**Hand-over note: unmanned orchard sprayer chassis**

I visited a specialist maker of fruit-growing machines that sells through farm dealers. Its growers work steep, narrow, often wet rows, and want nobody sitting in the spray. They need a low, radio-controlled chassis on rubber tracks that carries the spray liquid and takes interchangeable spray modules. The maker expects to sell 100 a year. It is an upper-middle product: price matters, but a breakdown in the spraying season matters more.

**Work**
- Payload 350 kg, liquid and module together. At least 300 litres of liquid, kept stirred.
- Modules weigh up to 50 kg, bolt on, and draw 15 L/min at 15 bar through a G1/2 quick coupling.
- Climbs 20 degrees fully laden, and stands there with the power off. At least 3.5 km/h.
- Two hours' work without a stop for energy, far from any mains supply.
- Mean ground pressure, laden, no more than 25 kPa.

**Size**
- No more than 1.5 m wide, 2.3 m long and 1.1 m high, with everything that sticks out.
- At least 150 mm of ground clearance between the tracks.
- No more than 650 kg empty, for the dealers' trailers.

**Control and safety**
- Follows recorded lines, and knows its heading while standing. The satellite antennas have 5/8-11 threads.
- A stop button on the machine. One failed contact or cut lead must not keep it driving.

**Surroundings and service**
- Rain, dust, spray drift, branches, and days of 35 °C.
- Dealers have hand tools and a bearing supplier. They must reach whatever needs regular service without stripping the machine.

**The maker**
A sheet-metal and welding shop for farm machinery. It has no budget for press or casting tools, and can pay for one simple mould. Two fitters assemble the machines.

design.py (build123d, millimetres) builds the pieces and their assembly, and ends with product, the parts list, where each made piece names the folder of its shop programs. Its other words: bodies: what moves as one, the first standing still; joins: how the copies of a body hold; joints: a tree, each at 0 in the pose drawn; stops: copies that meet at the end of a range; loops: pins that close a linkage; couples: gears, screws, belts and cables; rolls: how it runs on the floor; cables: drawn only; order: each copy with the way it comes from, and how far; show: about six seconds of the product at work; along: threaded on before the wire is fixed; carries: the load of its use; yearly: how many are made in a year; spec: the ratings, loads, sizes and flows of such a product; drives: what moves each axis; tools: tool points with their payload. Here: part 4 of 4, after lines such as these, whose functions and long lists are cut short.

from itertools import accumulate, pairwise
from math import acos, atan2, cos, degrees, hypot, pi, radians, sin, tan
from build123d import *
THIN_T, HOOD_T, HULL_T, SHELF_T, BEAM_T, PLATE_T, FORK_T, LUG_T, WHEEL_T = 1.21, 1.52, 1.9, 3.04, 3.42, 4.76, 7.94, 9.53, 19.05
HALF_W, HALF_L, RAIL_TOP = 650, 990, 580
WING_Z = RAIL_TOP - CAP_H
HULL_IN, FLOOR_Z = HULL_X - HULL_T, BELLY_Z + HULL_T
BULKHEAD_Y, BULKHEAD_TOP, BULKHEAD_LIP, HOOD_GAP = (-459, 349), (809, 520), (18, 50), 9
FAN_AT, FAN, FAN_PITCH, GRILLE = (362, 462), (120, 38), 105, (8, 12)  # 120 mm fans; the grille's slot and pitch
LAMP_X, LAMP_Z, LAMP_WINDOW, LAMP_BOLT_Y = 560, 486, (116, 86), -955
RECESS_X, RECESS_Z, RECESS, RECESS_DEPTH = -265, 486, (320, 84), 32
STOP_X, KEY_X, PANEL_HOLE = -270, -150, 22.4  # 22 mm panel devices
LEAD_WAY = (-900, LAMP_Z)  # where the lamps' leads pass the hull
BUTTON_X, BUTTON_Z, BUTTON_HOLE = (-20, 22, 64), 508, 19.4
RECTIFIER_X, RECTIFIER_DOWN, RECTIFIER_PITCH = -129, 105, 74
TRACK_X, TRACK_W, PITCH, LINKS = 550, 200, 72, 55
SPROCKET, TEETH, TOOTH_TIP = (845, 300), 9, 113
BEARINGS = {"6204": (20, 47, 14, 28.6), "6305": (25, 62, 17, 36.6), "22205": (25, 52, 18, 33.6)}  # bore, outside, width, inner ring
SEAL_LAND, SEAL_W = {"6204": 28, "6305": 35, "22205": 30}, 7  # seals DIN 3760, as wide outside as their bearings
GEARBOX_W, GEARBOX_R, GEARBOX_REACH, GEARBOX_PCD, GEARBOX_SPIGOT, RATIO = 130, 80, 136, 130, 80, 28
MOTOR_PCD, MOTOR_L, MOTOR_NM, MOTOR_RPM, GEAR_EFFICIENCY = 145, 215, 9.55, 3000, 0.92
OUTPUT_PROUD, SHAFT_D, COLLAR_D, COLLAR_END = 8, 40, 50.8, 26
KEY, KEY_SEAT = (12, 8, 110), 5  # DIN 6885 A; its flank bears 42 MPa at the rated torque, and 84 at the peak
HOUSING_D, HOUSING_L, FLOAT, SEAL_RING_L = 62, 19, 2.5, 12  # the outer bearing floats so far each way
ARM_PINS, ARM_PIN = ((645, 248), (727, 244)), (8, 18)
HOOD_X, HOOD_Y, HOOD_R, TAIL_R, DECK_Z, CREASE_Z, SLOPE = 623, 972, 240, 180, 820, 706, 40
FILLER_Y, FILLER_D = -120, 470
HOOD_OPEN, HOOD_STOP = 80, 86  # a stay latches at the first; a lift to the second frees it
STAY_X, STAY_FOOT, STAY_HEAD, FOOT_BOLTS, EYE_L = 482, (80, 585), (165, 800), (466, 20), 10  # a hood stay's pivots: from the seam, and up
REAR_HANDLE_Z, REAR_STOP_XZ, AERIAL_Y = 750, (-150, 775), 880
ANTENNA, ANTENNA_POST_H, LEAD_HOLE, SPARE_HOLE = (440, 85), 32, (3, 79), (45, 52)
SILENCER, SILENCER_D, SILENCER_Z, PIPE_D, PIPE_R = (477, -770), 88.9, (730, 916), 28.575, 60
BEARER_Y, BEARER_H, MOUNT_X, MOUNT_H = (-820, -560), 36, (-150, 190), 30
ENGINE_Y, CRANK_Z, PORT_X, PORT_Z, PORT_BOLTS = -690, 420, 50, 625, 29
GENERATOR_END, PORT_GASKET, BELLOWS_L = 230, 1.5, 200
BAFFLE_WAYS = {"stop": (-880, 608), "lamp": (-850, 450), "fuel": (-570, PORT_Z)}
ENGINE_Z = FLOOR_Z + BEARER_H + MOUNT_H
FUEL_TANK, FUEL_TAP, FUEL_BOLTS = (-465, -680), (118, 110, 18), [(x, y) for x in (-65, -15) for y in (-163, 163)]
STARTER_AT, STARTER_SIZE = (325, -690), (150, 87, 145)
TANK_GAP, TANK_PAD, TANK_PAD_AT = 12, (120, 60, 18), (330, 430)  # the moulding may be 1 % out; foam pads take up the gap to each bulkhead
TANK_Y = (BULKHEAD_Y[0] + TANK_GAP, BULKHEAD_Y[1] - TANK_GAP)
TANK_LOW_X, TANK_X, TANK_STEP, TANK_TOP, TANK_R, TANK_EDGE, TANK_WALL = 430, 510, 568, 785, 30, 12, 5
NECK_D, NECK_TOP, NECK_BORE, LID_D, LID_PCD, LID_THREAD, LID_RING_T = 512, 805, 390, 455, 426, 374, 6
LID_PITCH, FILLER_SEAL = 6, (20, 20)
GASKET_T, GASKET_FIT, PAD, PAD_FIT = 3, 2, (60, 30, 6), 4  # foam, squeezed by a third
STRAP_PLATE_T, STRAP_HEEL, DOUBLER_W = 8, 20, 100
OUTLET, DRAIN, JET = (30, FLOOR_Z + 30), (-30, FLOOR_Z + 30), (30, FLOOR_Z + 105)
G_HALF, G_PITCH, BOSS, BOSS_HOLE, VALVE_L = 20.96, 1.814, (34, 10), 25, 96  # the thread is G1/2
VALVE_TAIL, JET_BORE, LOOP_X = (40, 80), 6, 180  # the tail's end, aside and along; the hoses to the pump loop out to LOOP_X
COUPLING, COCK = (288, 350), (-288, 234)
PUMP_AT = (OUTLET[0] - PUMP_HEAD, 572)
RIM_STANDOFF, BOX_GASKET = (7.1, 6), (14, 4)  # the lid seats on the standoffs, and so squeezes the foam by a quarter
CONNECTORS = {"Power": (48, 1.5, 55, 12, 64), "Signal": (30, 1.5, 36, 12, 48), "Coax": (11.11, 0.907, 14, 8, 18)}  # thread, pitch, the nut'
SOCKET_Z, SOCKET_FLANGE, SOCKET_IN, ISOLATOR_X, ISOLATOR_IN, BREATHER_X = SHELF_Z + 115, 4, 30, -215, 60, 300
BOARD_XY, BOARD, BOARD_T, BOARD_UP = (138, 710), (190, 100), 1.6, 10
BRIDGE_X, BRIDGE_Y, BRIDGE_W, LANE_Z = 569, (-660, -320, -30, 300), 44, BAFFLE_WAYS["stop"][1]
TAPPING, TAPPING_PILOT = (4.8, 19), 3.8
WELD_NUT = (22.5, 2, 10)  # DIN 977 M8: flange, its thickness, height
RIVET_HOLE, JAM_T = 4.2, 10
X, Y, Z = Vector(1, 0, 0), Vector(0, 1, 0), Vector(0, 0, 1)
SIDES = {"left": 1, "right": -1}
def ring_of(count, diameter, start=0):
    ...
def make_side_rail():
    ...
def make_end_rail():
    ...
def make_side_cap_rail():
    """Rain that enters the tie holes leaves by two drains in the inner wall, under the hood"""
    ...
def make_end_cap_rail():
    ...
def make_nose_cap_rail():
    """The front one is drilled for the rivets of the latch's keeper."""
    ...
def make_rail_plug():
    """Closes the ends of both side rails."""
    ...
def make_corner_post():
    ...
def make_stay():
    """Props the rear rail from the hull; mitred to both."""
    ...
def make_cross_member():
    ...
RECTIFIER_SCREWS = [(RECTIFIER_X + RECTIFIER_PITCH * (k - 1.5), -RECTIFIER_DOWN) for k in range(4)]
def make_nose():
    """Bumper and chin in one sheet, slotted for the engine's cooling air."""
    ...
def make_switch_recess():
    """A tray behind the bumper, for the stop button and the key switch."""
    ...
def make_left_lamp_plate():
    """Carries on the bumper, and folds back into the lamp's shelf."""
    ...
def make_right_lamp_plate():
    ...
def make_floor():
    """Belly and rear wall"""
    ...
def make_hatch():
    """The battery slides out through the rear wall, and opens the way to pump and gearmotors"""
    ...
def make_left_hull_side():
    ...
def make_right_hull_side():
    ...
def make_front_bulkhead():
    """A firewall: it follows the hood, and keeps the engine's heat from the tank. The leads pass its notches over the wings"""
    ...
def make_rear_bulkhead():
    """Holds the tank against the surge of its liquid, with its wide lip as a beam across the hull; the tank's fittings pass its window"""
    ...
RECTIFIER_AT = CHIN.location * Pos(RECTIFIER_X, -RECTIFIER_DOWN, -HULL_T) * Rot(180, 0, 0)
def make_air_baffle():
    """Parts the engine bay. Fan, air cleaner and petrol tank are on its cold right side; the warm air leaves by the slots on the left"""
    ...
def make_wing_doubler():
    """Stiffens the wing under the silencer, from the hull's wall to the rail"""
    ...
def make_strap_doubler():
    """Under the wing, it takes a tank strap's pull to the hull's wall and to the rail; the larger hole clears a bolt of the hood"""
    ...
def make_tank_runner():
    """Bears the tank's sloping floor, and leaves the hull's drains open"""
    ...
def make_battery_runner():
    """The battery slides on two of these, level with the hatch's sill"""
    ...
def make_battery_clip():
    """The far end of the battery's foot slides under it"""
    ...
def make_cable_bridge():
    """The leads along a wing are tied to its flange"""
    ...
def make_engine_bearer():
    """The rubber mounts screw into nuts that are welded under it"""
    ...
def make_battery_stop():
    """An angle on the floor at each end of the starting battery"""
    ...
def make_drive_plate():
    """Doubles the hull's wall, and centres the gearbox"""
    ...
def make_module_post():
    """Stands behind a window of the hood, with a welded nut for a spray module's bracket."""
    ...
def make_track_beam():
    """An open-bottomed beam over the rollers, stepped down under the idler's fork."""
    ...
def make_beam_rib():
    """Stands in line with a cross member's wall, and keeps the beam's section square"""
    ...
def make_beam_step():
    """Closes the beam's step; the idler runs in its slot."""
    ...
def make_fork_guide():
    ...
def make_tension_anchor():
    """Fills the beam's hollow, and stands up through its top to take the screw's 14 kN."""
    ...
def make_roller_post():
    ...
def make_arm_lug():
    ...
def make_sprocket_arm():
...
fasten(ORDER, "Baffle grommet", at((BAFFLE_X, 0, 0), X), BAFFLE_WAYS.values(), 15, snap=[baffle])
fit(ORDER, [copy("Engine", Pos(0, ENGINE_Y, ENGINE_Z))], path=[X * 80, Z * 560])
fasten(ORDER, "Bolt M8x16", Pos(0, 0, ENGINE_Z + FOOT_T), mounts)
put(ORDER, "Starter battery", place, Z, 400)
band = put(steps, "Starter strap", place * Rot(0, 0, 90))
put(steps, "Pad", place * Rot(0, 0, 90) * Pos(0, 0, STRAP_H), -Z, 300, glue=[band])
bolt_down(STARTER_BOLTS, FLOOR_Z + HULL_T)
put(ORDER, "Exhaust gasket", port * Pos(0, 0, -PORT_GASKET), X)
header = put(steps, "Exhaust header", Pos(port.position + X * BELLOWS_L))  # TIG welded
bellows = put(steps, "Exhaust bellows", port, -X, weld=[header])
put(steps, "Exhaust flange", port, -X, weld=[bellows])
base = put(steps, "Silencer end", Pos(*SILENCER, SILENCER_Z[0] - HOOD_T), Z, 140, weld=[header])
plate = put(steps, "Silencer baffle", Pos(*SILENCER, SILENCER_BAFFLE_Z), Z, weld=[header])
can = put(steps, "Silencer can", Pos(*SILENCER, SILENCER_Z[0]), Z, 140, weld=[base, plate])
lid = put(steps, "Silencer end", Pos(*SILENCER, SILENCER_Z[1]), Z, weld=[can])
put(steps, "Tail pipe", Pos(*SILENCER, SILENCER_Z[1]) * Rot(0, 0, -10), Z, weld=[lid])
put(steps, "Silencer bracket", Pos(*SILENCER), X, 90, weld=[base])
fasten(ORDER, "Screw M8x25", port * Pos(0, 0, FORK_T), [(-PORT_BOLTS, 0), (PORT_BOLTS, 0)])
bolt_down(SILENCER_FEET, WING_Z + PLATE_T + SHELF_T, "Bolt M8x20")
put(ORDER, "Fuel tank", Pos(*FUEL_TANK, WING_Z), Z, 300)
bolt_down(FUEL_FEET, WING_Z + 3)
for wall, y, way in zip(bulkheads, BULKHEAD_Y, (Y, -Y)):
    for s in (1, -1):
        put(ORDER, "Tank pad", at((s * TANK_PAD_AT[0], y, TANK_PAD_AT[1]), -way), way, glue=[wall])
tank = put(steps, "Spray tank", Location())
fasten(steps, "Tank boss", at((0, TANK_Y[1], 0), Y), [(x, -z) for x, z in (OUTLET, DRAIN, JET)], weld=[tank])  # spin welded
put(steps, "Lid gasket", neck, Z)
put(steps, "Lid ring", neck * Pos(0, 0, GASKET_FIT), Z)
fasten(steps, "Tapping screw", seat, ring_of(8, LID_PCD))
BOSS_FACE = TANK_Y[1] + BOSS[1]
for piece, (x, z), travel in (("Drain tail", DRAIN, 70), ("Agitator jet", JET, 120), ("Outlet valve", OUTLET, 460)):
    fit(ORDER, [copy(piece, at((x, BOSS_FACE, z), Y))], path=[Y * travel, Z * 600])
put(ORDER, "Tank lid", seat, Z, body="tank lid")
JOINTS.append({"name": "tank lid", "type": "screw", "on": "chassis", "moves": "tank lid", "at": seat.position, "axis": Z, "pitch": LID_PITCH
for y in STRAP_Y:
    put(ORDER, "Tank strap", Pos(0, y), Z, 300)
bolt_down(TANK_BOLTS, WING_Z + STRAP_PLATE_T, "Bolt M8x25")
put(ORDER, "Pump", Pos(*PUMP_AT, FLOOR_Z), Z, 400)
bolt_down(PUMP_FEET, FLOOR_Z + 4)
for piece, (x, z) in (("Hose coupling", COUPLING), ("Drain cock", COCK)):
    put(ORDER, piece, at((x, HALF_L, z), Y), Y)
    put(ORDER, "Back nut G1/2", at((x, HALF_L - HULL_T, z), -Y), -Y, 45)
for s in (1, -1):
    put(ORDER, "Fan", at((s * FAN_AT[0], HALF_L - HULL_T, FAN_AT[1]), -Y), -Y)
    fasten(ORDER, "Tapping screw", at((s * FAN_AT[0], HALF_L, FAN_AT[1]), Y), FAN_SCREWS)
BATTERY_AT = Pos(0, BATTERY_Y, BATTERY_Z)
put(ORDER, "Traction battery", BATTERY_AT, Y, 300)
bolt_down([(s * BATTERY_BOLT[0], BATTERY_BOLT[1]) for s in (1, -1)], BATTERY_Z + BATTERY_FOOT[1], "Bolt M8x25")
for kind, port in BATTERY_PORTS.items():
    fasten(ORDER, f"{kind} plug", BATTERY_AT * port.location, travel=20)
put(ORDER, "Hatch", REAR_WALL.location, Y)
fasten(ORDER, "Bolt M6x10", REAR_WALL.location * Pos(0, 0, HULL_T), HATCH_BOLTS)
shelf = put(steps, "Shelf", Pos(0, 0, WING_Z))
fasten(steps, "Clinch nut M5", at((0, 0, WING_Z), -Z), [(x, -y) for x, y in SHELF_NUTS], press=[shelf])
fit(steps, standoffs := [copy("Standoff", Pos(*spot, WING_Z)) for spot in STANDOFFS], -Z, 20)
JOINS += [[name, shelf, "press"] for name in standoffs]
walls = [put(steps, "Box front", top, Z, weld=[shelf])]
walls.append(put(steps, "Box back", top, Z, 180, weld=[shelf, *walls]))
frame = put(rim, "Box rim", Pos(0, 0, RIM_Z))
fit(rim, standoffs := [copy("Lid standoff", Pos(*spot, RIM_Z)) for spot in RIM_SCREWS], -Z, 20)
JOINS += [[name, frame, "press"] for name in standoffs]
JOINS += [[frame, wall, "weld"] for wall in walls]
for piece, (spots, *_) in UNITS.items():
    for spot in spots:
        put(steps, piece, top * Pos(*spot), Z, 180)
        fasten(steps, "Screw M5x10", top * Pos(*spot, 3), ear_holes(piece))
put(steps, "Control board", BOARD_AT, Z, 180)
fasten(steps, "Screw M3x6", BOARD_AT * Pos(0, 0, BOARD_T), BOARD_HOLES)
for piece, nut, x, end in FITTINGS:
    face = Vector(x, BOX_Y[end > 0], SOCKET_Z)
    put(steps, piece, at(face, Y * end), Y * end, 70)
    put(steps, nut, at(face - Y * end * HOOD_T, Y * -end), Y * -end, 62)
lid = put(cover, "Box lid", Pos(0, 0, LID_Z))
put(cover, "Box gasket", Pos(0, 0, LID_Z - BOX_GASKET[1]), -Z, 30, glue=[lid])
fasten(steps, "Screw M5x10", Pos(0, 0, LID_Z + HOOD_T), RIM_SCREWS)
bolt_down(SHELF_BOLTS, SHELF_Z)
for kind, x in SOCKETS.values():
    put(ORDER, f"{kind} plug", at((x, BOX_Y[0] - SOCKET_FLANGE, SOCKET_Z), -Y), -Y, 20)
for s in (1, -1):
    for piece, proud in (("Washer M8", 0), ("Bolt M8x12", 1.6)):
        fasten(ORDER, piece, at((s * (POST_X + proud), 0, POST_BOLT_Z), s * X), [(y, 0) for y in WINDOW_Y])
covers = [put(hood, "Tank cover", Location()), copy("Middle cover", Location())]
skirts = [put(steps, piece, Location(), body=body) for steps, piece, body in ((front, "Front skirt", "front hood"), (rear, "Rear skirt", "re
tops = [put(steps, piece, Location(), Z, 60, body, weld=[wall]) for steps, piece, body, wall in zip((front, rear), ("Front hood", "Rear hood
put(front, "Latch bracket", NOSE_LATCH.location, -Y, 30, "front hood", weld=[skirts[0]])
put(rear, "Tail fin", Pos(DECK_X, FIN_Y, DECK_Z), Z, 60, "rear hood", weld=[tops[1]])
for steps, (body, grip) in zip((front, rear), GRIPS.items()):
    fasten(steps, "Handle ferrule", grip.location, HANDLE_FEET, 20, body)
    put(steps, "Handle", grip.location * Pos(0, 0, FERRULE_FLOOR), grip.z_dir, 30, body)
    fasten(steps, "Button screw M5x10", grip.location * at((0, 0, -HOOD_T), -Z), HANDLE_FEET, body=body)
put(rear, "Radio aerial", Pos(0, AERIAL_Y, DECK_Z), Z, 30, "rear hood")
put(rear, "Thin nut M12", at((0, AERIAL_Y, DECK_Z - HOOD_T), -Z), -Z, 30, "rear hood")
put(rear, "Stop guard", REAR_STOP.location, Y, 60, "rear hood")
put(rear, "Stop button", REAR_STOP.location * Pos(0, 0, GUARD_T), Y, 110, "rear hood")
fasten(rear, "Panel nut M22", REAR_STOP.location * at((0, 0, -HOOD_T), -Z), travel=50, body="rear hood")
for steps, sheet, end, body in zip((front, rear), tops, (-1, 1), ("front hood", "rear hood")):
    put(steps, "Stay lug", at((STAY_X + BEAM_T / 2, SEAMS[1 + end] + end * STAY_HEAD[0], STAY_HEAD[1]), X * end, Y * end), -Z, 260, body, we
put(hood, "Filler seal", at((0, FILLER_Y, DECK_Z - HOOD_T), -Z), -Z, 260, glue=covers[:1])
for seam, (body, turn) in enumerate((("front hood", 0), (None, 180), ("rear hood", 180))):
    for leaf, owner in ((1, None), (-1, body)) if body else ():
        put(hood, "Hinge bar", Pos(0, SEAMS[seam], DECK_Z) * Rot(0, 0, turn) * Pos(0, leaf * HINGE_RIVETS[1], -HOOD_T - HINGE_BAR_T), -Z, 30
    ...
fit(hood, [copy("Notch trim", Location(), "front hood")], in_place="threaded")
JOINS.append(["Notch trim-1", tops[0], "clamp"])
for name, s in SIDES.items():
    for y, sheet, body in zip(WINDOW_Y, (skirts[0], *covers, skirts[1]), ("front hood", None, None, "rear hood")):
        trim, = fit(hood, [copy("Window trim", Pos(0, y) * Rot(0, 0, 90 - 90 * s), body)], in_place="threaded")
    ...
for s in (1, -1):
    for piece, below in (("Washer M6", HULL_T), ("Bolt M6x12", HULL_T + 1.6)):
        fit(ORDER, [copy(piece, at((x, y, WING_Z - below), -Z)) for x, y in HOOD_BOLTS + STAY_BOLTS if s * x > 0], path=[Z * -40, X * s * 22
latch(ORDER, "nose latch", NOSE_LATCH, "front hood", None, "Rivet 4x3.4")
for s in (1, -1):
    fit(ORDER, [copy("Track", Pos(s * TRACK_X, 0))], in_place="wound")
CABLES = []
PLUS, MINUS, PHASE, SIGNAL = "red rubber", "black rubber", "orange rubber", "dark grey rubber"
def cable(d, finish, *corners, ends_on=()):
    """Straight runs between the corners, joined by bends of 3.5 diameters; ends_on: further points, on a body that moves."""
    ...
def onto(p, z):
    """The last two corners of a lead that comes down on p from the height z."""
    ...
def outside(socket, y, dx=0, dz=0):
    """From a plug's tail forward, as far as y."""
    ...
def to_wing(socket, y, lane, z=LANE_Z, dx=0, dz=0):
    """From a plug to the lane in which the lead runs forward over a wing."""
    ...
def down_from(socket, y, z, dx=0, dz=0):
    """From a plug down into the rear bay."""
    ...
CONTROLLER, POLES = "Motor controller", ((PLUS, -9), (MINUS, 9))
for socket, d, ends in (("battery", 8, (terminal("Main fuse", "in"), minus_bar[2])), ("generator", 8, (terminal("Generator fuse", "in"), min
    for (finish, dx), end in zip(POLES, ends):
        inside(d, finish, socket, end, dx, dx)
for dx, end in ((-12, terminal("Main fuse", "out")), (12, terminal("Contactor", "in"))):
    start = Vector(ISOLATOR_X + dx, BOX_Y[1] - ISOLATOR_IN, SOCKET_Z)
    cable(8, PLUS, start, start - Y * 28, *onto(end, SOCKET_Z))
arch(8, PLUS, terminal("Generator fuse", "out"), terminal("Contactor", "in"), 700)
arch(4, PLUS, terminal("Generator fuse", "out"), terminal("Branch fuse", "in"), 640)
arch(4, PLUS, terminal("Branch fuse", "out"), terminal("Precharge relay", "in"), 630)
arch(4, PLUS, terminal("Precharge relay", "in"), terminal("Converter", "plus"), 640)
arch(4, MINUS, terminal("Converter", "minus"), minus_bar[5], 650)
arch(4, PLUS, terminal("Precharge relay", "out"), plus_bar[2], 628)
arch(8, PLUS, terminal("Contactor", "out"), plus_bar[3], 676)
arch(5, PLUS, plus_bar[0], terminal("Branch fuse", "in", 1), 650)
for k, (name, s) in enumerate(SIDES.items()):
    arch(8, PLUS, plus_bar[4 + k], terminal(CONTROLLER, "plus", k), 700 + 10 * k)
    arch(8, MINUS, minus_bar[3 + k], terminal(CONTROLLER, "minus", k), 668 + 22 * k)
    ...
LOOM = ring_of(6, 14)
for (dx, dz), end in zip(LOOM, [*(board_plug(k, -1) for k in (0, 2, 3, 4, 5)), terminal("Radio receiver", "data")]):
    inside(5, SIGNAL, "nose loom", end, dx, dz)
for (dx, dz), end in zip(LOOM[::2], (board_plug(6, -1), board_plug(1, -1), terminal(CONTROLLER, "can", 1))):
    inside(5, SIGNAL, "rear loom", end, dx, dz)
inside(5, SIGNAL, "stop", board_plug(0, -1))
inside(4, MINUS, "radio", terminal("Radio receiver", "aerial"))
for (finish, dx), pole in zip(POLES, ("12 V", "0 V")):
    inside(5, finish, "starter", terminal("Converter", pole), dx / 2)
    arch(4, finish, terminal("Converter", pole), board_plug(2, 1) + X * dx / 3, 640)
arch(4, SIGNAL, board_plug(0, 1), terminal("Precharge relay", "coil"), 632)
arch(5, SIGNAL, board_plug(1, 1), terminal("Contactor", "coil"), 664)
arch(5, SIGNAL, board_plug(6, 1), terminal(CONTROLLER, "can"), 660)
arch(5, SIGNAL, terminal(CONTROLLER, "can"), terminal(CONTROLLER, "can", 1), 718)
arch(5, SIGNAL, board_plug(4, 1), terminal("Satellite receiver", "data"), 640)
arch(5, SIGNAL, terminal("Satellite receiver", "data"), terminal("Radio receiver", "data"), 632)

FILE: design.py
# Motors, brakes, encoders and antennas
for name, s in SIDES.items():
    motor = Plane(MOTORS[s])
    for n in (-1, 0, 1):
        cable(8, PHASE, *down_from(f"{name} motor", 455, 470, 11 * n), *onto(motor.from_local_coords((-20 * n, 92, -145)), 470))
    for d, dx, end in ((6, -5, motor.from_local_coords((0, 46, -MOTOR_L - BRAKE_L - 15))), (5, 5, motor.from_local_coords((0, 66, -MOTOR_L - 38)))):
        cable(d, SIGNAL, *down_from(f"{name} signals", end.Y, 520, s * dx), *onto(end, 420))
    foot = Vector(s * (ANTENNA[0] + ANTENNA_PLUG.X), ANTENNA[1], DECK_Z + ANTENNA_POST_H + ANTENNA_PLUG.Z - CONNECTORS["Coax"][4])
    hole, normal = SIDE_SLOPE[s].from_local_coords((s * LEAD_HOLE[0], LEAD_HOLE[1])), SIDE_SLOPE[s].z_dir
    under, lead = hole - normal * 35, outside(f"{name} antenna", 480)
    cable(4, MINUS, foot, level(foot, DECK_Z + 2.5), (s * 500, 65, DECK_Z + 1), hole + normal * 22, under, (under.X, 480, under.Z), (lead[1].X + s * 60, 480, under.Z), *lead[::-1])
# The radio's lead crosses under the rear hood's hinge along its axis, where it only twists.
lead, high = outside("radio", 500), DECK_Z - 22
cable(4, MINUS, *lead, level(lead[-1], high), (lead[-1].X - 20, 500, high),
      ends_on=[["rear hood", (30, 565, high), -X], ["rear hood", (0, 595, high), Y], ["rear hood", (0, AERIAL_Y - 60, high - 8), Y], ["rear hood", (0, AERIAL_Y - 14, high - 8), Y], ["rear hood", (0, AERIAL_Y, DECK_Z - 14), Z]])

# The rear stop button's two leads cross there too. Each is joined in series with the front button's lead in that one's plug.
for socket, dx, z in (("nose loom", 4, high + 8), ("stop", -4, high - 4)):
    lead, tail = outside(socket, 491, dz=10), REAR_STOP.origin + Vector(dx, GUARD_T - 42, 0)
    cable(4, SIGNAL, *lead, level(lead[-1], z), (4, 491, z),
          ends_on=[["rear hood", (tail.X + 30, 565, z), -X], ["rear hood", (tail.X, 595, z), Y], ["rear hood", tail, Y]])

# Battery, pump, valve and fans
power, data = (Plane(BATTERY_AT * port.location).from_local_coords((0, 0, CONNECTORS[kind][4])) for kind, port in BATTERY_PORTS.items())
pump, solenoid = Vector(*PUMP_AT, FLOOR_Z), Vector(OUTLET[0] + 74, BOSS_FACE + 44, OUTLET[1])
for finish, dx in POLES:
    lead = down_from("battery", 455, power.Z + dx, dx)
    cable(8, finish, *lead, (lead[-1].X, power.Y, lead[-1].Z), power + Z * dx)
    cable(5, finish, *down_from("pump", 455, 440, dx), *onto(pump + Vector(dx - 68, 0, 150), 440))
lead = down_from("rear loom", 470, 510, *LOOM[4])
cable(5, SIGNAL, *lead, (250, 600, 510), (250, data.Y, data.Z), data)
cable(5, SIGNAL, *down_from("rear loom", BULKHEAD_Y[1] + BULKHEAD_LIP[1] + 25, 440, *LOOM[0]), *onto(solenoid + X * 40, 440), solenoid)
cable(4, SIGNAL, *down_from("rear loom", 482, 420), *onto(pump + Vector(-40, 0, 150), 420))
for s in (1, -1):
    fan = Vector(s * FAN_AT[0], HALF_L - HULL_T - FAN[1] + 3, FAN_AT[1])
    cable(4, SIGNAL, *down_from("rear loom", 440, 500, LOOM[2][0] + 2 * s, LOOM[2][1]), (fan.X, 640, 500), fan - Y * 60, fan)

# The generator feeds the rectifier by three 16 mm2 silicone leads. The rectifier's own run back along the left wing, away from the petrol.
generator, rectifier = Vector(150, ENGINE_Y, CRANK_Z + 112), [Plane(RECTIFIER_AT).from_local_coords((125, 12 * (k - 2.5), 24)) for k in range(6)]
for n, end in enumerate(rectifier[:3], -1):
    start = generator + Vector(14 * n, -35)
    cable(8, PHASE, start, (start.X, end.Y, start.Z), (start.X, end.Y, end.Z), end)
UPPER_Z = LANE_Z + 9
for (finish, dx), end in zip(POLES, rectifier[3:]):
    lane, x = 572 + dx, 360 + dx
    cable(8, finish, *to_wing("generator", 400 - dx, lane, UPPER_Z, dx), (lane, -830, UPPER_Z), (490, end.Y, UPPER_Z), (x, end.Y, UPPER_Z), (x, end.Y, end.Z), end)

# Stop button, key switch, push buttons, lamps, engine and charge regulator
LANES = [586 - 7 * k for k in range(6)]
nose_loom = [[*to_wing("nose loom", 462 - 7 * k, lane, LANE_Z, *LOOM[k]), Vector(lane, -810 if k != 4 else -505, LANE_Z)] for k, lane in enumerate(LANES)]
STOP_TAIL = Vector(STOP_X, RECESS_FACE + 40, RECESS_Z)
for k, end in enumerate((STOP_TAIL + X * 4, Vector(KEY_X, RECESS_FACE + 38, RECESS_Z), Vector(BUTTON_X[1], 32 - HALF_L, BUTTON_Z))):
    y = BAFFLE_WAYS["stop"][0] + 7 * k
    cable(5, SIGNAL, *nose_loom[k], (LANES[k] - 70, y, LANE_Z), (end.X, y, LANE_Z), (end.X, y, end.Z), end)
end, y = STOP_TAIL - X * 4, BAFFLE_WAYS["stop"][0]
cable(5, SIGNAL, *to_wing("stop", 420, -LANES[1]), (-LANES[1], -835, LANE_Z), (-515, y, LANE_Z), (end.X, y, LANE_Z), (end.X, y, end.Z), end)
for x in BUTTON_X[::2]:
    cable(3, SIGNAL, (BUTTON_X[1], 32 - HALF_L, BUTTON_Z), (BUTTON_X[1], -940, BUTTON_Z), (x, -940, BUTTON_Z), (x, 32 - HALF_L, BUTTON_Z))
back, (y, z), way = -HALF_L + LAMP_FACE + 42, LEAD_WAY, BAFFLE_WAYS["lamp"]
cable(5, SIGNAL, *nose_loom[3], (LANES[3] - 50, -858, LANE_Z), (390, -858, LANE_Z), (390, y, z + 3), (LAMP_X, y, z + 3), (LAMP_X, back, z + 3))
cable(4, SIGNAL, (LAMP_X, back, z - 3), (LAMP_X, y, z - 3), (300, y, z - 3), (200, *way), (-250, *way), (-380, way[0], z), (-410, y, z), (-LAMP_X, y, z), (-LAMP_X, back, z))
cable(6, SIGNAL, *nose_loom[4], (generator.X, -505, LANE_Z), (generator.X, -505, generator.Z), generator + Y * 35)
end = rectifier[5]
cable(5, SIGNAL, *nose_loom[5], (LANES[5] - 30, -851, LANE_Z), (335, -851, LANE_Z), (335, end.Y, end.Z), end)

# The starting battery has its plus lead to the starter, its minus lead to the generator's end, and both poles to the converter.
plus, minus = (Vector(*STARTER_AT, FLOOR_Z + STARTER_SIZE[2] + 12) + Vector(p) for p in STARTER_POSTS)
starter = Vector(40, ENGINE_Y + 135, CRANK_Z + 55)
cable(6, PLUS, plus, level(plus, 400), (plus.X, starter.Y, starter.Z), starter)
cable(6, MINUS, minus, level(minus, CRANK_Z), (GENERATOR_END, minus.Y, CRANK_Z))
for (finish, dx), post in zip(POLES, (plus, minus)):
    lane, y = 553 + dx / 3, -625 + dx
    cable(5, finish, *to_wing("starter", 380 + dx, lane, UPPER_Z, dx / 2), (lane, y, UPPER_Z), (410, y, 590), *onto(post, 500))

# Hoses: suction, agitation, pressure, drain and fuel. The first two lie in loops, so that the tank can swell and shift on its pads.
HOSE, tails = "blue rubber", BOSS_FACE + 33
suction = Vector(OUTLET[0] + VALVE_TAIL[0], BOSS_FACE + VALVE_TAIL[1], OUTLET[1])
inlet, bypass, outlet = (pump + port for port in PUMP_PORTS.values())
cable(22, HOSE, suction, (LOOP_X, suction.Y, suction.Z), (LOOP_X, inlet.Y, inlet.Z), inlet)
cable(16, HOSE, (JET[0], tails, JET[1]), (JET[0], tails + 65, JET[1]), (LOOP_X, tails + 65, JET[1]), (LOOP_X, bypass.Y, bypass.Z), bypass)
cable(19, HOSE, outlet, (COUPLING[0], outlet.Y, outlet.Z), (COUPLING[0], 780, COUPLING[1]), (COUPLING[0], HALF_L - 45, COUPLING[1]))
cable(20, HOSE, (DRAIN[0], tails, DRAIN[1]), (DRAIN[0], tails + 73, DRAIN[1]), (COCK[0], tails + 73, COCK[1]), (COCK[0], HALF_L - 45, COCK[1]))
tap = Vector(*FUEL_TANK, WING_Z) + Vector(FUEL_TAP)
cable(10, MINUS, tap, tap + X * 35, (-245, tap.Y, PORT_Z), (-148, tap.Y, PORT_Z), (-148, ENGINE_Y + 24, PORT_Z))


# ---------------------------------------------------------------- pieces

GREY, RED, BLACK = "#3d434c paint", "#e8452e paint", "black plastic"
MILD, SHEET, STAINLESS = "mild steel S235", "steel DC01", "stainless steel 304"
MADE = {
    (MILD, GREY): ["Floor", "Cross member", "Left hull side", "Right hull side", "Nose", "Switch recess", "Engine bearer", "Front bulkhead", "Rear bulkhead", "End rail", "Nose cap rail", "End cap rail",
                   "Drive plate", "Side rail", "Side cap rail", "Rail plug", "Corner post", "Left lamp plate", "Right lamp plate", "Stay", "Module post", "Track beam", "Beam step",
                   "Fork guide", "Tension anchor", "Roller post", "Arm lug", "Sprocket arm", "Fork back", "Fork cheek", "Fork shank", "Thrust plate", "Idler hub", "Idler wheel",
                   "Beam rib", "Cable bridge", "Hatch", "Stay foot", "Battery stop", "Starter strap", "Air baffle", "Wing doubler", "Strap doubler", "Tank runner", "Battery runner", "Battery clip"],
    ("steel C45", GREY): ["Roller", "Large roller", "Sprocket hub", "Bearing housing"],
    ("alloy steel 42CrMo4", GREY): ["Sprocket"],
    ("steel C45", "zinc steel"): ["Roller axle", "Idler axle"],
    ("alloy steel 42CrMo4", "blackened steel"): ["Drive shaft"],
    ("free-cutting steel 11SMnPb30", "zinc steel"): ["Roller sleeve", "Idler sleeve"],
    (SHEET, RED): ["Front hood", "Front skirt", "Tank cover", "Middle cover", "Rear hood", "Rear skirt", "Hinge bar", "Stay lug", "Antenna plate", "Latch bracket", "Tail fin"],
    (STAINLESS, "stainless steel"): ["Exhaust header", "Exhaust flange", "Silencer bracket", "Silencer end", "Silencer can", "Silencer baffle", "Tail pipe", "Handle", "Antenna post"],
    ("aluminium 5052-H32", "aluminium"): ["Shelf", "Box front", "Box back", "Box rim", "Box lid"],
    ("HDPE", "#2b2b2e plastic"): ["Spray tank"],
    ("FR4", "green"): ["Control board"],
}
PIECES = {name: {"folder": name.lower().replace(" ", "_"), "material": material, "finish": finish} for (material, finish), names in MADE.items() for name in names}


def thread(d, pitch, start, way, length, male=False):
    return {"male": male, "d": d, "pitch": pitch, "from": Vector(start), "to": Vector(start) + Vector(way) * length}


def bought(piece, name, finish=None, grams=None, material=None, threads=None):
    PIECES[piece] = {word: value for word, value in dict(bought=name, finish=finish, grams=grams, material=material, threads=threads).items() if value}


PIECES["Antenna post"]["threads"] = [thread(STUD_D, 2.309, (0, 0, ANTENNA_POST_H + 5), Z, STUD_L - 5, True), thread(8, 1.25, (0, 0, 0), Z, 16)]
for piece in PLACES:
    kind, _, size = piece.rpartition(" ")
    standard = {"Axle bolt": "ISO4017", "Bolt": "ISO4017", "Screw": "ISO4762", "Button screw": "ISO7380", "Rivet": "RIVET", "Clinch nut": "CLINCH", "Lock nut": "ISO7040", "Washer": "ISO7089"}
    if kind in standard:
        bought(piece, f"{standard[kind]} {size}", "blackened steel" if kind == "Axle bolt" else "zinc steel")
for ring in ("inner", "outer"):
    bought(f"Wheel bearing {ring} ring", "BEARING 6204")
    bought(f"Idler bearing {ring} ring", "ball bearing 6305, 25 x 62 x 17", "steel", material="bearing steel 100Cr6")
    bought(f"Shaft bearing {ring} ring", "spherical roller bearing 22205, 25 x 52 x 18", "steel", material="bearing steel 100Cr6")
for piece, bearing in (("Roller seal", "6204"), ("Idler seal", "6305"), ("Shaft seal", "22205")):
    bought(piece, f"rotary shaft lip seal DIN 3760 AS {SEAL_LAND[bearing]} x {BEARINGS[bearing][1]} x {SEAL_W}", "black rubber", material="rubber NBR")
bought("Seal ring", f"hardened inner ring IR 25 x 30 x {SEAL_RING_L}", "steel", material="bearing steel 100Cr6")
bought("Screw M3x6", "ISO7045 M3x6")
bought("Weld nut M8", "flanged weld nut DIN 977 M8", GREY, material=MILD, threads=[thread(8, 1.25, (0, 0, 0), Z, WELD_NUT[2])])
bought("Weld nut M20", "ISO4032 M20", GREY)
bought("Tapping screw", "TAPPING {}x{}".format(*TAPPING), "stainless steel", material=STAINLESS)
bought("Handle ferrule", "hexagon ferrule for a 9.5 mm bow handle", "stainless steel", material=STAINLESS)
bought("Dowel", f"ISO2338 {ARM_PIN[0]}x{ARM_PIN[1]}")
bought("Shoulder screw", f"shoulder screw ISO 7379 8 x {EYE_L}, M6", "blackened steel", material="alloy steel 42CrMo4", threads=[thread(6, 1, (0, 0, 0), -Z, 11, True)])
bought("Pad", "self-adhesive EPDM foam pad 60 x 30 x 6", "black rubber", material="foam")
bought("Tank pad", "self-adhesive EPDM foam pad {} x {} x {}".format(*TANK_PAD), "black rubber", material="foam")
bought("Box gasket", "self-adhesive closed-cell EPDM foam strip {} x {}, 2430 long".format(*BOX_GASKET), "black rubber", material="foam")
bought("Jam nut", "ISO4035 M20", "zinc steel")
bought("Tension screw", "ISO4017 M20x140", "zinc steel")
bought("Standoff", f"STANDOFF M3x{BOARD_UP}")
bought("Lid standoff", f"STANDOFF M5x{RIM_STANDOFF[1]}")
bought("Thin nut M12", "ISO4035 M12x1.5")
bought("Breather", "membrane vent M12 x 1.5, IP67", BLACK, 5, "PA6", [thread(12, 1.5, (0, 0, 0), -Z, 10, True)])
for kind, name, finish, material, grams in (("Power", "circular power {}, 3 poles 150 A 500 V, keyed, IP67", "black paint", "aluminium A380", (140, 170, 15)),
                                            ("Signal", "circular {}, 19 poles 15 A, keyed, IP67", BLACK, "PA6-GF30 V0", (35, 45, 4)), ("Coax", "TNC {}, IP67", "brass", "brass CW617N", (18, 12, 3))):
    d, pitch, _, grip, _ = CONNECTORS[kind]
    bought(f"{kind} socket", name.format("panel socket"), finish, grams[0], material, [thread(d, pitch, (0, 0, SOCKET_FLANGE), Z, grip, True), thread(d, pitch, (0, 0, 0), -Z, grip, True)])
    bought(f"{kind} plug", name.format("plug"), finish, grams[1], material, [thread(d, pitch, (0, 0, 0), Z, grip + 1)])
    bought(f"{kind} nut", f"panel nut {d} x {pitch}", finish, grams[2], material, [thread(d, pitch, (0, 0, 0), Z, 5)])
bought("Key", "parallel key DIN 6885 A {} x {} x {}".format(*KEY), "steel", material="steel C45")
bought("Shaft washer", "end washer 13 x 52 x 6 for a hollow shaft", "zinc steel", material=MILD)
bought("End washer", "thick washer DIN 7349 M12", "zinc steel", material=MILD)
bought("Track", f"rubber track {TRACK_W} x {PITCH} x {LINKS}, steel cored, endless belt", "#2c2c2e rubber", 32000, "rubber")

GEARMOTOR = (f"gearmotor: bevel-helical gearbox {RATIO}:1, 600 N m, hollow output {SHAFT_D}, double-lip seals; "
             "brushless motor 72 V 3 kW 3000 rpm, IP65, with Hall sensors, 1024-line encoder, and spring brake 12 V 18 W 20 N m with hand release")
bought("Gearbox case", GEARMOTOR, "#8a9299 paint", 6500, "aluminium A380", [thread(10, 1.5, (*spot, 0), -Z, 22) for spot in ring_of(6, GEARBOX_PCD)]
       + [thread(8, 1.25, (GEARBOX_REACH, y, INPUT_AXIS + z), -X, 16) for y, z in ring_of(4, MOTOR_PCD, 45)])
bought("Gearbox output", GEARMOTOR, "steel", 2700, "case-hardening steel 16MnCr5")
bought("Gearbox input", GEARMOTOR, "steel", 1000, "case-hardening steel 16MnCr5")
bought("Motor stator", GEARMOTOR, "black paint", 7000, "aluminium A380")
bought("Motor rotor", GEARMOTOR, "steel", 3600, "steel C45")
bought("Motor brake", GEARMOTOR, "zinc steel", 1800, MILD)
bought("Motor encoder", GEARMOTOR, BLACK, 150, "PA6-GF30")

bought("Engine", "petrol engine 9.7 kW, air cooled, with governor, electric start and fuel pump, with 72 V 6 kW permanent-magnet generator", "#55595e paint", 46000, "aluminium A380",
       [thread(8, 1.25, (PORT_X, SILENCER[1] - ENGINE_Y, PORT_Z - ENGINE_Z + side * PORT_BOLTS), -X, 22) for side in (-1, 1)])
bought("Exhaust bellows", f"exhaust bellows 28.6 x {BELLOWS_L}, with weld ends", "stainless steel", 220, STAINLESS)
bought("Exhaust gasket", "exhaust gasket, steel-faced graphite, 58 mm centres", "steel", 10, STAINLESS)
bought("Engine mount", "rubber mount 40 x 30, M8 stud and M8 socket", "black rubber", 90, "rubber NR", [thread(8, 1.25, (0, 0, 0), -Z, 12, True), thread(8, 1.25, (0, 0, MOUNT_H), -Z, 12)])
bought("Fuel tank", "fuel tank 9 L, with vented cap, filter and tap", BLACK, 1300, "HDPE")
bought("Rectifier", "three-phase rectifier and charge regulator 72 V 80 A, CAN, IP67, with heat sink and thermal fold-back", "aluminium", 1600, "aluminium A380", [thread(5, 0.8, (x - RECTIFIER_X, 0, 0), Z, 12) for x, _ in RECTIFIER_SCREWS])
bought("Traction battery", "LiFePO4 battery 72 V 45 Ah (23 cells, 84 V full), IP67, with protection board (BMS 150 A, CAN), fuse and thermistor", "#27476e paint", 30000, MILD,
       [thread(*CONNECTORS[kind][:2], port.origin, port.z_dir, CONNECTORS[kind][3], True) for kind, port in BATTERY_PORTS.items()])
bought("Starter battery", "AGM starting battery YTX14 12 V 12 Ah, with a 30 A fuse on its charging terminal", BLACK, 4500, "ABS")
bought("Motor controller", "brushless motor controller 72 V (100 V at most) 120 A peak, CAN, with enable input and 100 A fuse", "aluminium", 1900, "aluminium A380")
bought("Isolator", "battery isolator switch 125 V DC 250 A, IP67", "red plastic", 300, "PA6-GF30 V0", [thread(*CONNECTORS["Power"][:2], (0, 0, 0), -Z, CONNECTORS["Power"][3], True)])
for piece, amps, grams in (("Main fuse", 150, 150), ("Generator fuse", 100, 150), ("Branch fuse", 20, 40)):
    bought(piece, f"fuse {amps} A 125 V DC in its holder", BLACK, grams, "PA6-GF30 V0")
bought("Contactor", "contactor 125 V DC 250 A, coil 12 V 6 W, with feedback contact", BLACK, 450, "PA6-GF30 V0")
bought("Precharge relay", "precharge relay 125 V DC 10 A with 47 ohm resistor, coil 12 V 2 W", BLACK, 90, "PA6-GF30 V0")
bought("Busbar", "busbar 250 A, six studs on an insulating base", BLACK, 160, "PA6-GF30 V0")
bought("Converter", "isolated DC converter 72 V to 13.8 V 20 A, short-circuit proof", "aluminium", 550, "aluminium A380")
bought("Fan", "fan 120 x 38, 12 V 12 W, 230 m3/h, IP68", BLACK, 300, "PBT-GF30")
bought("Satellite receiver", "dual-antenna RTK receiver with gyro, 12 V 4 W, CAN", "black paint", 400, "aluminium A380")
bought("Radio receiver", "remote control receiver 12 V 1 W, CAN", BLACK, 80, "ABS")
bought("Antenna", "satellite antenna 152 mm, 5/8-11 mount, TNC socket", "white plastic", 400, "ASA",
       [thread(STUD_D, 2.309, (0, 0, 0), Z, STUD_L + 2), thread(*CONNECTORS["Coax"][:2], ANTENNA_PLUG, -Z, CONNECTORS["Coax"][3], True)])
bought("Radio aerial", "puck antenna 868 MHz, 80 x 30, stud M12 x 1.5, IP67", BLACK, 110, "ASA", [thread(12, 1.5, (0, 0, 0), -Z, 14, True)])
bought("LED lamp", "LED work lamp 12 V 18 W", "aluminium", 380, "aluminium A380", [thread(8, 1.25, (0, -LAMP_FOOT, -HALF_L + LAMP_FACE - LAMP_BOLT_Y), Y, 20)])
bought("Lamp lens", "LED work lamp 12 V 18 W", "clear", 30, "PC")
bought("Stop button", "emergency stop switch 22 mm, 40 mm head, 2 NC 10 A", "red plastic", 60, "PA6", [thread(22, 1, (0, 0, 0), -Z, 18, True)])
bought("Stop guard", "guard for a 22 mm emergency stop", "yellow plastic", 45, "PA6")
bought("Key switch", "key switch 22 mm 12 V 15 A", BLACK, 60, "PA6", [thread(22, 1, (0, 0, 0), -Z, 16, True)])
bought("Push button", "push button switch 19 mm 12 V, black", BLACK, 20, "PA6", [thread(19, 1, (0, 0, 0), -Z, 14, True)])
bought("Red push button", "push button switch 19 mm 12 V, red", "#b03050 plastic", 20, "PA6", [thread(19, 1, (0, 0, 0), -Z, 14, True)])
bought("Panel nut M22", "panel nut M22 x 1", BLACK, 3, "PA6", [thread(22, 1, (0, 0, 0), Z, 5)])
bought("Panel nut M19", "panel nut M19 x 1", BLACK, 2, "PA6", [thread(19, 1, (0, 0, 0), Z, 4)])
bought("Baffle grommet", "rubber grommet 20, for 1.2 mm sheet", "black rubber", material="rubber EPDM")
bought("Hull grommet", "rubber grommet 20", "black rubber", material="rubber EPDM")
bought("Lead grommet", "rubber grommet 10", "black rubber", material="rubber EPDM")

bought("Tank lid", "vented tank lid 455, with its lip seal", BLACK, 1000, "PP", [thread(LID_THREAD, LID_PITCH, (0, 0, 0), -Z, 22, True)])
bought("Lid ring", "screw ring for a tank lid 455", BLACK, 500, "PP", [thread(LID_THREAD, LID_PITCH, (0, 0, LID_RING_T), -Z, 26)])
bought("Lid gasket", "EPDM foam gasket for a lid ring 455", "black rubber", material="foam")
bought("Filler seal", "self-adhesive closed-cell EPDM foam strip {} x {}, 1540 long".format(*FILLER_SEAL), "black rubber", material="foam")
bought("Tank strap", f"ratchet strap, polyester webbing 35 mm, 10 kN, with anchor plates {STRAP_PLATE_T} mm thick", BLACK, 720, "PET")
bought("Tank boss", "spin-weld boss G1/2", BLACK, 8, "HDPE", [thread(G_HALF, G_PITCH, (0, 0, BOSS[1]), -Z, BOSS[1] + 1)])
for piece, name, grams in (("Outlet valve", "tank outlet G1/2 with suction pipe, union, strainer and solenoid valve 12 V 8 W", 400), ("Drain tail", "hose tail G1/2", 15), ("Agitator jet", f"agitator jet G1/2, {JET_BORE} mm", 25)):
    bought(piece, name, BLACK, grams, "PP", [thread(G_HALF, G_PITCH, (0, 0, 0), -Z, BOSS[1], True)])
bought("Hose coupling", "bulkhead quick coupling G1/2", "brass", 160, "brass CW617N", [thread(G_HALF, G_PITCH, (0, 0, 0), -Z, 16, True)])
bought("Drain cock", "bulkhead ball valve G1/2 with hose tail", BLACK, 60, "PP", [thread(G_HALF, G_PITCH, (0, 0, 0), -Z, 16, True)])
bought("Back nut G1/2", "back nut G1/2", BLACK, 8, "PP", [thread(G_HALF, G_PITCH, (0, 0, 0), Z, 8)])
bought("Pump", "diaphragm pump 72 V 1 kW, 20 L/min at 20 bar, IP65, with driver, and pressure regulator with bypass", "#2f5d8a paint", 8000, "aluminium A380")

for piece in ("Hinge fixed leaf", "Hinge moving leaf"):
    bought(piece, "butt hinge 100 x 56", "#a8574a paint", material=MILD)
for piece in ("Hood stay sleeve", "Hood stay bar"):
    bought(piece, "telescopic lid stay 230 to 406, 1.5 kN, with a self-locking ratchet that a further lift frees", "blackened steel", material=MILD)
for piece in ("Latch base", "Latch lever"):
    bought(piece, "toggle latch with over-centre spring and safety ring", "stainless steel", material=STAINLESS)
bought("Latch keeper", "keeper for a toggle latch", "stainless steel", material=STAINLESS)
bought("Window trim", "clip-on edge trim strip, U 8.5 x 4.5, 400 long", "#2f3f96 rubber", material="rubber EPDM")
bought("Notch trim", "clip-on edge trim strip for 250 C, U 8.5 x 4.5, 670 long", "#2f3f96 rubber", material="silicone")

def placed(piece, shape):
    return [place * shape for place in PLACES[piece]]


if __name__ == "__main__":
    assembly = Compound(children=[
        *placed("Floor", make_floor()),  # Floor
        *placed("Cross member", make_cross_member()),  # Cross member
        *placed("Left hull side", make_left_hull_side()),  # Left hull side
        *placed("Right hull side", make_right_hull_side()),  # Right hull side
        *placed("Nose", make_nose()),  # Nose
        *placed("Switch recess", make_switch_recess()),  # Switch recess
        *placed("Engine bearer", make_engine_bearer()),  # Engine bearer
        *placed("Weld nut M8", make_weld_nut()),  # Weld nut M8
        *placed("Battery stop", make_battery_stop()),  # Battery stop
        *placed("Tank runner", make_tank_runner()),  # Tank runner
        *placed("Battery runner", make_battery_runner()),  # Battery runner
        *placed("Battery clip", make_battery_clip()),  # Battery clip
        *placed("Front bulkhead", make_front_bulkhead()),  # Front bulkhead
        *placed("Rear bulkhead", make_rear_bulkhead()),  # Rear bulkhead
        *placed("Air baffle", make_air_baffle()),  # Air baffle
        *placed("Wing doubler", make_wing_doubler()),  # Wing doubler
        *placed("End rail", make_end_rail()),  # End rail
        *placed("Nose cap rail", make_nose_cap_rail()),  # Nose cap rail
        *placed("End cap rail", make_end_cap_rail()),  # End cap rail
        *placed("Drive plate", make_drive_plate()),  # Drive plate
        *placed("Side rail", make_side_rail()),  # Side rail
        *placed("Side cap rail", make_side_cap_rail()),  # Side cap rail
        *placed("Rail plug", make_rail_plug()),  # Rail plug
        *placed("Corner post", make_corner_post()),  # Corner post
        *placed("Left lamp plate", make_left_lamp_plate()),  # Left lamp plate
        *placed("Stay", make_stay()),  # Stay
        *placed("Module post", make_module_post()),  # Module post
        *placed("Strap doubler", make_strap_doubler()),  # Strap doubler
        *placed("Cable bridge", make_cable_bridge()),  # Cable bridge
        *placed("Track beam", make_track_beam()),  # Track beam
        *placed("Beam step", make_beam_step()),  # Beam step
        *placed("Fork guide", make_fork_guide()),  # Fork guide
        *placed("Tension anchor", make_tension_anchor()),  # Tension anchor
        *placed("Beam rib", make_beam_rib()),  # Beam rib
        *placed("Roller post", make_roller_post()),  # Roller post
        *placed("Arm lug", make_arm_lug()),  # Arm lug
        *placed("Right lamp plate", make_right_lamp_plate()),  # Right lamp plate
        *placed("Clinch nut M6", make_clinch_nut(6)),  # Clinch nut M6
        *placed("Roller", make_roller()),  # Roller
        *placed("Roller axle", make_roller_axle()),  # Roller axle
        *placed("Wheel bearing inner ring", make_inner_ring("6204")),  # Wheel bearing inner ring
        *placed("Wheel bearing outer ring", make_outer_ring("6204")),  # Wheel bearing outer ring
        *placed("Roller seal", make_lip_seal("6204")),  # Roller seal
        *placed("Roller sleeve", make_roller_sleeve()),  # Roller sleeve
        *placed("Large roller", make_large_roller()),  # Large roller
        *placed("Axle bolt M12x20", make_hex_bolt(12, 20)),  # Axle bolt M12x20
        *placed("Bolt M12x25", make_hex_bolt(12, 25)),  # Bolt M12x25
        *placed("Washer M12", make_sleeve(13, 24, 2.5)),  # Washer M12
        *placed("Bolt M12x20", make_hex_bolt(12, 20)),  # Bolt M12x20
        *placed("Fork back", make_fork_back()),  # Fork back
        *placed("Fork cheek", make_fork_cheek()),  # Fork cheek
        *placed("Fork shank", make_fork_shank()),  # Fork shank
        *placed("Thrust plate", make_thrust_plate()),  # Thrust plate
        *placed("Weld nut M20", make_nut(20, 30, 18)),  # Weld nut M20
        *placed("Idler hub", make_idler_hub()),  # Idler hub
        *placed("Idler wheel", make_idler_wheel()),  # Idler wheel
        *placed("Idler axle", make_idler_axle()),  # Idler axle
        *placed("Idler bearing inner ring", make_inner_ring("6305")),  # Idler bearing inner ring
        *placed("Idler bearing outer ring", make_outer_ring("6305")),  # Idler bearing outer ring
        *placed("Idler seal", make_lip_seal("6305")),  # Idler seal
        *placed("Idler sleeve", make_idler_sleeve()),  # Idler sleeve
        *placed("Axle bolt M12x25", make_hex_bolt(12, 25)),  # Axle bolt M12x25
        *placed("Jam nut", make_nut(20, 30, JAM_T)),  # Jam nut
        *placed("Tension screw", make_hex_bolt(20, 140)),  # Tension screw
        *placed("Gearbox case", make_gearbox_case()),  # Gearbox case
        *placed("Gearbox output", make_gearbox_output()),  # Gearbox output
        *placed("Gearbox input", make_gearbox_input()),  # Gearbox input
        *placed("Motor stator", make_motor_stator()),  # Motor stator
        *placed("Motor rotor", make_motor_rotor()),  # Motor rotor
        *placed("Motor brake", make_motor_brake()),  # Motor brake
        *placed("Motor encoder", make_motor_encoder()),  # Motor encoder
        *placed("Screw M8x25", make_cap_screw(8, 25)),  # Screw M8x25
        *placed("Bolt M10x25", make_hex_bolt(10, 25)),  # Bolt M10x25
        *placed("Drive shaft", make_drive_shaft()),  # Drive shaft
        *placed("Key", make_key()),  # Key
        *placed("Sprocket hub", make_sprocket_hub()),  # Sprocket hub
        *placed("Sprocket", make_sprocket()),  # Sprocket
        *placed("Screw M8x30", make_cap_screw(8, 30)),  # Screw M8x30
        *placed("Shaft washer", make_sleeve(13, 52, 6)),  # Shaft washer
        *placed("Sprocket arm", make_sprocket_arm()),  # Sprocket arm
        *placed("Axle bolt M10x20", make_hex_bolt(10, 20)),  # Axle bolt M10x20
        *placed("Bearing housing", make_bearing_housing()),  # Bearing housing
        *placed("Screw M6x16", make_cap_screw(6, 16)),  # Screw M6x16
        *placed("Shaft seal", make_lip_seal("22205")),  # Shaft seal
        *placed("Shaft bearing inner ring", make_spherical_ring(outer=False)),  # Shaft bearing inner ring
        *placed("Shaft bearing outer ring", make_spherical_ring(outer=True)),  # Shaft bearing outer ring
        *placed("Seal ring", make_sleeve(BEARINGS["22205"][0], SEAL_LAND["22205"], SEAL_RING_L)),  # Seal ring
        *placed("End washer", make_sleeve(13, 30, 6)),  # End washer
        *placed("Dowel", make_dowel()),  # Dowel
        *placed("LED lamp", make_lamp()),  # LED lamp
        *placed("Lamp lens", make_lamp_lens()),  # Lamp lens
        *placed("Bolt M8x16", make_hex_bolt(8, 16)),  # Bolt M8x16
        *placed("Hull grommet", make_grommet(20, HULL_T, 3)),  # Hull grommet
        *placed("Stop guard", make_stop_guard()),  # Stop guard
        *placed("Stop button", make_stop_button()),  # Stop button
        *placed("Key switch", make_key_switch()),  # Key switch
        *placed("Panel nut M22", make_nut(22, 27, 5)),  # Panel nut M22
        *placed("Push button", make_push_button()),  # Push button
        *placed("Red push button", make_push_button()),  # Red push button
        *placed("Panel nut M19", make_nut(19, 24, 4)),  # Panel nut M19
        *placed("Rectifier", make_rectifier()),  # Rectifier
        *placed("Button screw M5x10", make_dome_screw(5, 10)),  # Button screw M5x10
        *placed("Engine mount", make_engine_mount()),  # Engine mount
        *placed("Baffle grommet", make_grommet(20, THIN_T, 3)),  # Baffle grommet
        *placed("Engine", make_engine()),  # Engine
        *placed("Starter battery", make_starter_battery()),  # Starter battery
        *placed("Starter strap", make_starter_strap()),  # Starter strap
        *placed("Pad", make_pad(PAD)),  # Pad
        *placed("Exhaust gasket", make_exhaust_gasket()),  # Exhaust gasket
        *placed("Exhaust header", make_exhaust_header()),  # Exhaust header
        *placed("Exhaust bellows", make_exhaust_bellows()),  # Exhaust bellows
        *placed("Exhaust flange", make_exhaust_flange()),  # Exhaust flange
        *placed("Silencer end", make_silencer_end()),  # Silencer end
        *placed("Silencer can", make_silencer_can()),  # Silencer can
        *placed("Silencer baffle", make_silencer_baffle()),  # Silencer baffle
        *placed("Tail pipe", make_tail_pipe()),  # Tail pipe
        *placed("Silencer bracket", make_silencer_bracket()),  # Silencer bracket
        *placed("Bolt M8x20", make_hex_bolt(8, 20)),  # Bolt M8x20
        *placed("Fuel tank", make_fuel_tank()),  # Fuel tank
        *placed("Tank pad", make_pad(TANK_PAD)),  # Tank pad
        *placed("Spray tank", make_spray_tank()),  # Spray tank
        *placed("Tank boss", make_tank_boss()),  # Tank boss
        *placed("Drain tail", make_drain_tail()),  # Drain tail
        *placed("Agitator jet", make_agitator_jet()),  # Agitator jet
        *placed("Outlet valve", make_outlet_valve()),  # Outlet valve
        *placed("Lid gasket", make_lid_gasket()),  # Lid gasket
        *placed("Lid ring", make_lid_ring()),  # Lid ring
        *placed("Tapping screw", make_tapping_screw()),  # Tapping screw
        *placed("Tank lid", make_tank_lid()),  # Tank lid
        *placed("Tank strap", make_tank_strap()),  # Tank strap
        *placed("Pump", make_pump()),  # Pump
        *placed("Hose coupling", make_hose_coupling()),  # Hose coupling
        *placed("Drain cock", make_drain_cock()),  # Drain cock
        *placed("Back nut G1/2", make_nut(G_HALF, 30, 8)),  # Back nut G1/2
        *placed("Fan", make_fan()),  # Fan
        *placed("Traction battery", make_traction_battery()),  # Traction battery
        *placed("Bolt M8x25", make_hex_bolt(8, 25)),  # Bolt M8x25
        *placed("Hatch", make_hatch()),  # Hatch
        *placed("Bolt M6x10", make_hex_bolt(6, 10)),  # Bolt M6x10
        *placed("Shelf", make_shelf()),  # Shelf
        *placed("Clinch nut M5", make_clinch_nut(5)),  # Clinch nut M5
        *placed("Standoff", make_sleeve(3, 4.2, BOARD_UP)),  # Standoff
        *placed("Box front", make_box_front()),  # Box front
        *placed("Box back", make_box_back()),  # Box back
        *placed("Box rim", make_box_rim()),  # Box rim
        *placed("Lid standoff", make_sleeve(5, *RIM_STANDOFF)),  # Lid standoff
        *placed("Motor controller", make_unit("Motor controller")),  # Motor controller
        *placed("Screw M5x10", make_cap_screw(5, 10)),  # Screw M5x10
        *placed("Main fuse", make_unit("Main fuse")),  # Main fuse
        *placed("Generator fuse", make_unit("Generator fuse")),  # Generator fuse
        *placed("Branch fuse", make_unit("Branch fuse")),  # Branch fuse
        *placed("Contactor", make_unit("Contactor")),  # Contactor
        *placed("Precharge relay", make_unit("Precharge relay")),  # Precharge relay
        *placed("Busbar", make_unit("Busbar")),  # Busbar
        *placed("Converter", make_unit("Converter")),  # Converter
        *placed("Satellite receiver", make_unit("Satellite receiver")),  # Satellite receiver
        *placed("Radio receiver", make_unit("Radio receiver")),  # Radio receiver
        *placed("Control board", make_control_board()),  # Control board
        *placed("Screw M3x6", make_dome_screw(3, 6)),  # Screw M3x6
        *placed("Power socket", make_socket("Power")),  # Power socket
        *placed("Power nut", make_nut(*CONNECTORS["Power"][:3:2], 5)),  # Power nut
        *placed("Power plug", make_plug("Power")),  # Power plug
        *placed("Signal socket", make_socket("Signal")),  # Signal socket
        *placed("Signal nut", make_nut(*CONNECTORS["Signal"][:3:2], 5)),  # Signal nut
        *placed("Signal plug", make_plug("Signal")),  # Signal plug
        *placed("Coax socket", make_socket("Coax")),  # Coax socket
        *placed("Coax nut", make_nut(*CONNECTORS["Coax"][:3:2], 5)),  # Coax nut
        *placed("Coax plug", make_plug("Coax")),  # Coax plug
        *placed("Isolator", make_isolator()),  # Isolator
        *placed("Breather", make_breather()),  # Breather
        *placed("Thin nut M12", make_nut(12, 18, 6)),  # Thin nut M12
        *placed("Box gasket", make_box_gasket()),  # Box gasket
        *placed("Box lid", make_box_lid()),  # Box lid
        *placed("Washer M8", make_sleeve(8.4, 16, 1.6)),  # Washer M8
        *placed("Bolt M8x12", make_hex_bolt(8, 12)),  # Bolt M8x12
        *placed("Tank cover", make_tank_cover()),  # Tank cover
        *placed("Middle cover", make_middle_cover()),  # Middle cover
        *placed("Front skirt", make_front_skirt()),  # Front skirt
        *placed("Rear skirt", make_rear_skirt()),  # Rear skirt
        *placed("Front hood", make_front_hood()),  # Front hood
        *placed("Rear hood", make_rear_hood()),  # Rear hood
        *placed("Latch bracket", make_latch_bracket()),  # Latch bracket
        *placed("Tail fin", make_tail_fin()),  # Tail fin
        *placed("Handle ferrule", make_ferrule()),  # Handle ferrule
        *placed("Handle", make_handle()),  # Handle
        *placed("Radio aerial", make_radio_aerial()),  # Radio aerial
        *placed("Stay lug", make_stay_lug()),  # Stay lug
        *placed("Hinge bar", make_hinge_bar()),  # Hinge bar
        *placed("Hinge fixed leaf", make_hinge_fixed_leaf()),  # Hinge fixed leaf
        *placed("Hinge moving leaf", make_hinge_moving_leaf()),  # Hinge moving leaf
        *placed("Rivet 4x7", make_rivet(7)),  # Rivet 4x7
        *placed("Hood stay sleeve", make_hood_stay_sleeve()),  # Hood stay sleeve
        *placed("Hood stay bar", make_hood_stay_bar()),  # Hood stay bar
        *placed("Stay foot", make_stay_foot()),  # Stay foot
        *placed("Shoulder screw", make_shoulder_screw()),  # Shoulder screw
        *placed("Lock nut M6", make_lock_nut(6)),  # Lock nut M6
        *placed("Rivet 4x4", make_rivet(4)),  # Rivet 4x4
        *placed("Notch trim", make_notch_trim()),  # Notch trim
        *placed("Filler seal", make_filler_seal()),  # Filler seal
        *placed("Window trim", make_window_trim()),  # Window trim
        *placed("Latch keeper", make_latch_keeper()),  # Latch keeper
        *placed("Rivet 4x3", make_rivet(3)),  # Rivet 4x3
        *placed("Latch base", make_latch_base()),  # Latch base
        *placed("Latch lever", make_latch_lever()),  # Latch lever
        *placed("Antenna post", make_antenna_post()),  # Antenna post
        *placed("Antenna plate", make_antenna_plate()),  # Antenna plate
        *placed("Antenna", make_antenna()),  # Antenna
        *placed("Lead grommet", make_grommet(10, HOOD_T, 2)),  # Lead grommet
        *placed("Washer M6", make_sleeve(6.4, 12, 1.6)),  # Washer M6
        *placed("Bolt M6x12", make_hex_bolt(6, 12)),  # Bolt M6x12
        *placed("Rivet 4x3.4", make_rivet(3.4)),  # Rivet 4x3.4
        *placed("Track", make_track()),  # Track
    ])


def driven(left, right):
    """Sprockets and rollers when the tracks have run so many millimetres, and how far that takes the machine."""
    move = {"roll": (left + right) / 2}
    for name, run in zip(SIDES, (left, right)):
        move |= {f"{name} track": 360 * run / (TEETH * PITCH)} | {body: degrees(run / r) for body, r in ROLLERS[name].items()}
    return move


LATCHES_OPEN = {joint["name"]: LATCH_OPEN for joint in JOINTS if joint["name"].endswith("latch")}
product = {
    "name": "Tracked sprayer chassis",
    "yearly": 100,

    "pieces": PIECES,
    "bodies": BODIES,
    "joins": JOINS,
    "joints": JOINTS,
    "stops": STOPS,
    "loops": LOOPS,
    "couples": COUPLES,
    "drives": DRIVES,
    "rolls": {"along": [0, -1, 0], "wheels": []},
    "tools": [{"on": tank, "at": [0, sum(TANK_Y) / 2, 500], "payload_kg": 350}],
    "carries": [{"on": [floor], "newtons": 3500}],
    # 72 V (84 V on charge), floating: battery, 150 A fuse, isolator, contactor, plus busbar; all returns meet on the minus busbar. The generator's 80 A comes in behind the isolator, by its own 100 A fuse.
    # The busbar feeds both motor controllers (46 A rated each; 16 mm2 silicone leads) and, by a 20 A fuse, the pump (15 A). For speeding up a controller gives its motor 92 A, and draws 60 A at most: 139 A in all.
    # Before the contactor closes, the precharge relay fills the controllers and the pump's driver through 47 ohms; the contactor's feedback contact shows a weld.
    # Each controller drives its motor by three phase leads, and reads the Hall sensors and the encoder by one screened lead.
    # The battery's BMS tells the charge regulator by CAN what it may take, 45 A at most. The engine's own governor holds its speed.
    # 13.8 V, 20 A: the converter, fed by a 20 A fuse ahead of the contactor, and the starting battery lie side by side on this rail, so that with a flat pack the engine still starts and the brakes open.
    # Board, front row: stop button, fans (2 A), key switch, push buttons, lamps (3 A), engine run and start, valve and pump enable. It makes its own 5 V.
    # Board, rear row: precharge relay, contactor coil (0.5 A) and feedback, supply, right brake (1.5 A), receivers (CAN and 12 V), left brake (1.5 A), controllers (CAN and enable).
    # Both CAN plugs of the board have a dual TVS diode to ground.
    # The stop button has two closed contacts, each in its own cable over its own wing. One feeds the contactor's coil, both brakes, the valve and the engine's run relay; the other is the
    # controllers' enable, and holds in a relay on the board that passes the brakes' current. Either alone stops the drives and closes the brakes, and the board compares the two.
    # The rear stop button's two contacts are in series with these.
    # Each satellite antenna has a coaxial lead to its receiver, and so has the radio's aerial on the rear hood.
    # The fans draw 0.09 m3/s in at the hood's windows, over motors, pump and battery and out at the rear wall: at the rated losses of 1.7 kW the air warms by 16 K.
    # The last five are hoses. Their clips, the boots over the 72 V terminals, the plugs at the loads and the ties on the cable bridges are left out
    "cables": CABLES,
    "order": ORDER,
    "show": [{"light": True, "seconds": 0.5}, {"move": driven(1300, 1300), "seconds": 2.5, "steady": True}, {"move": driven(650, 650), "seconds": 1.2},
             {"move": LATCHES_OPEN, "seconds": 0.5}, {"move": {"front hood": HOOD_OPEN, "rear hood": HOOD_OPEN}, "seconds": 1.5}],
    "spec": {"size": [1330, 2061, 972], "grams": 500000, "volts": 72, "watts": 6000,
             "loads": [{"in": tank, "bar": 0.06}],  # the tank is vented, and bears only the head of its liquid
             "flows": [{"of": "water", "bar": 0.06, "in": [0, FILLER_Y, TANK_TOP - 20], "out": mouth, "bore": 14} for mouth in (suction - X * 3, Vector(DRAIN[0], tails - 3, DRAIN[1]))]},
}
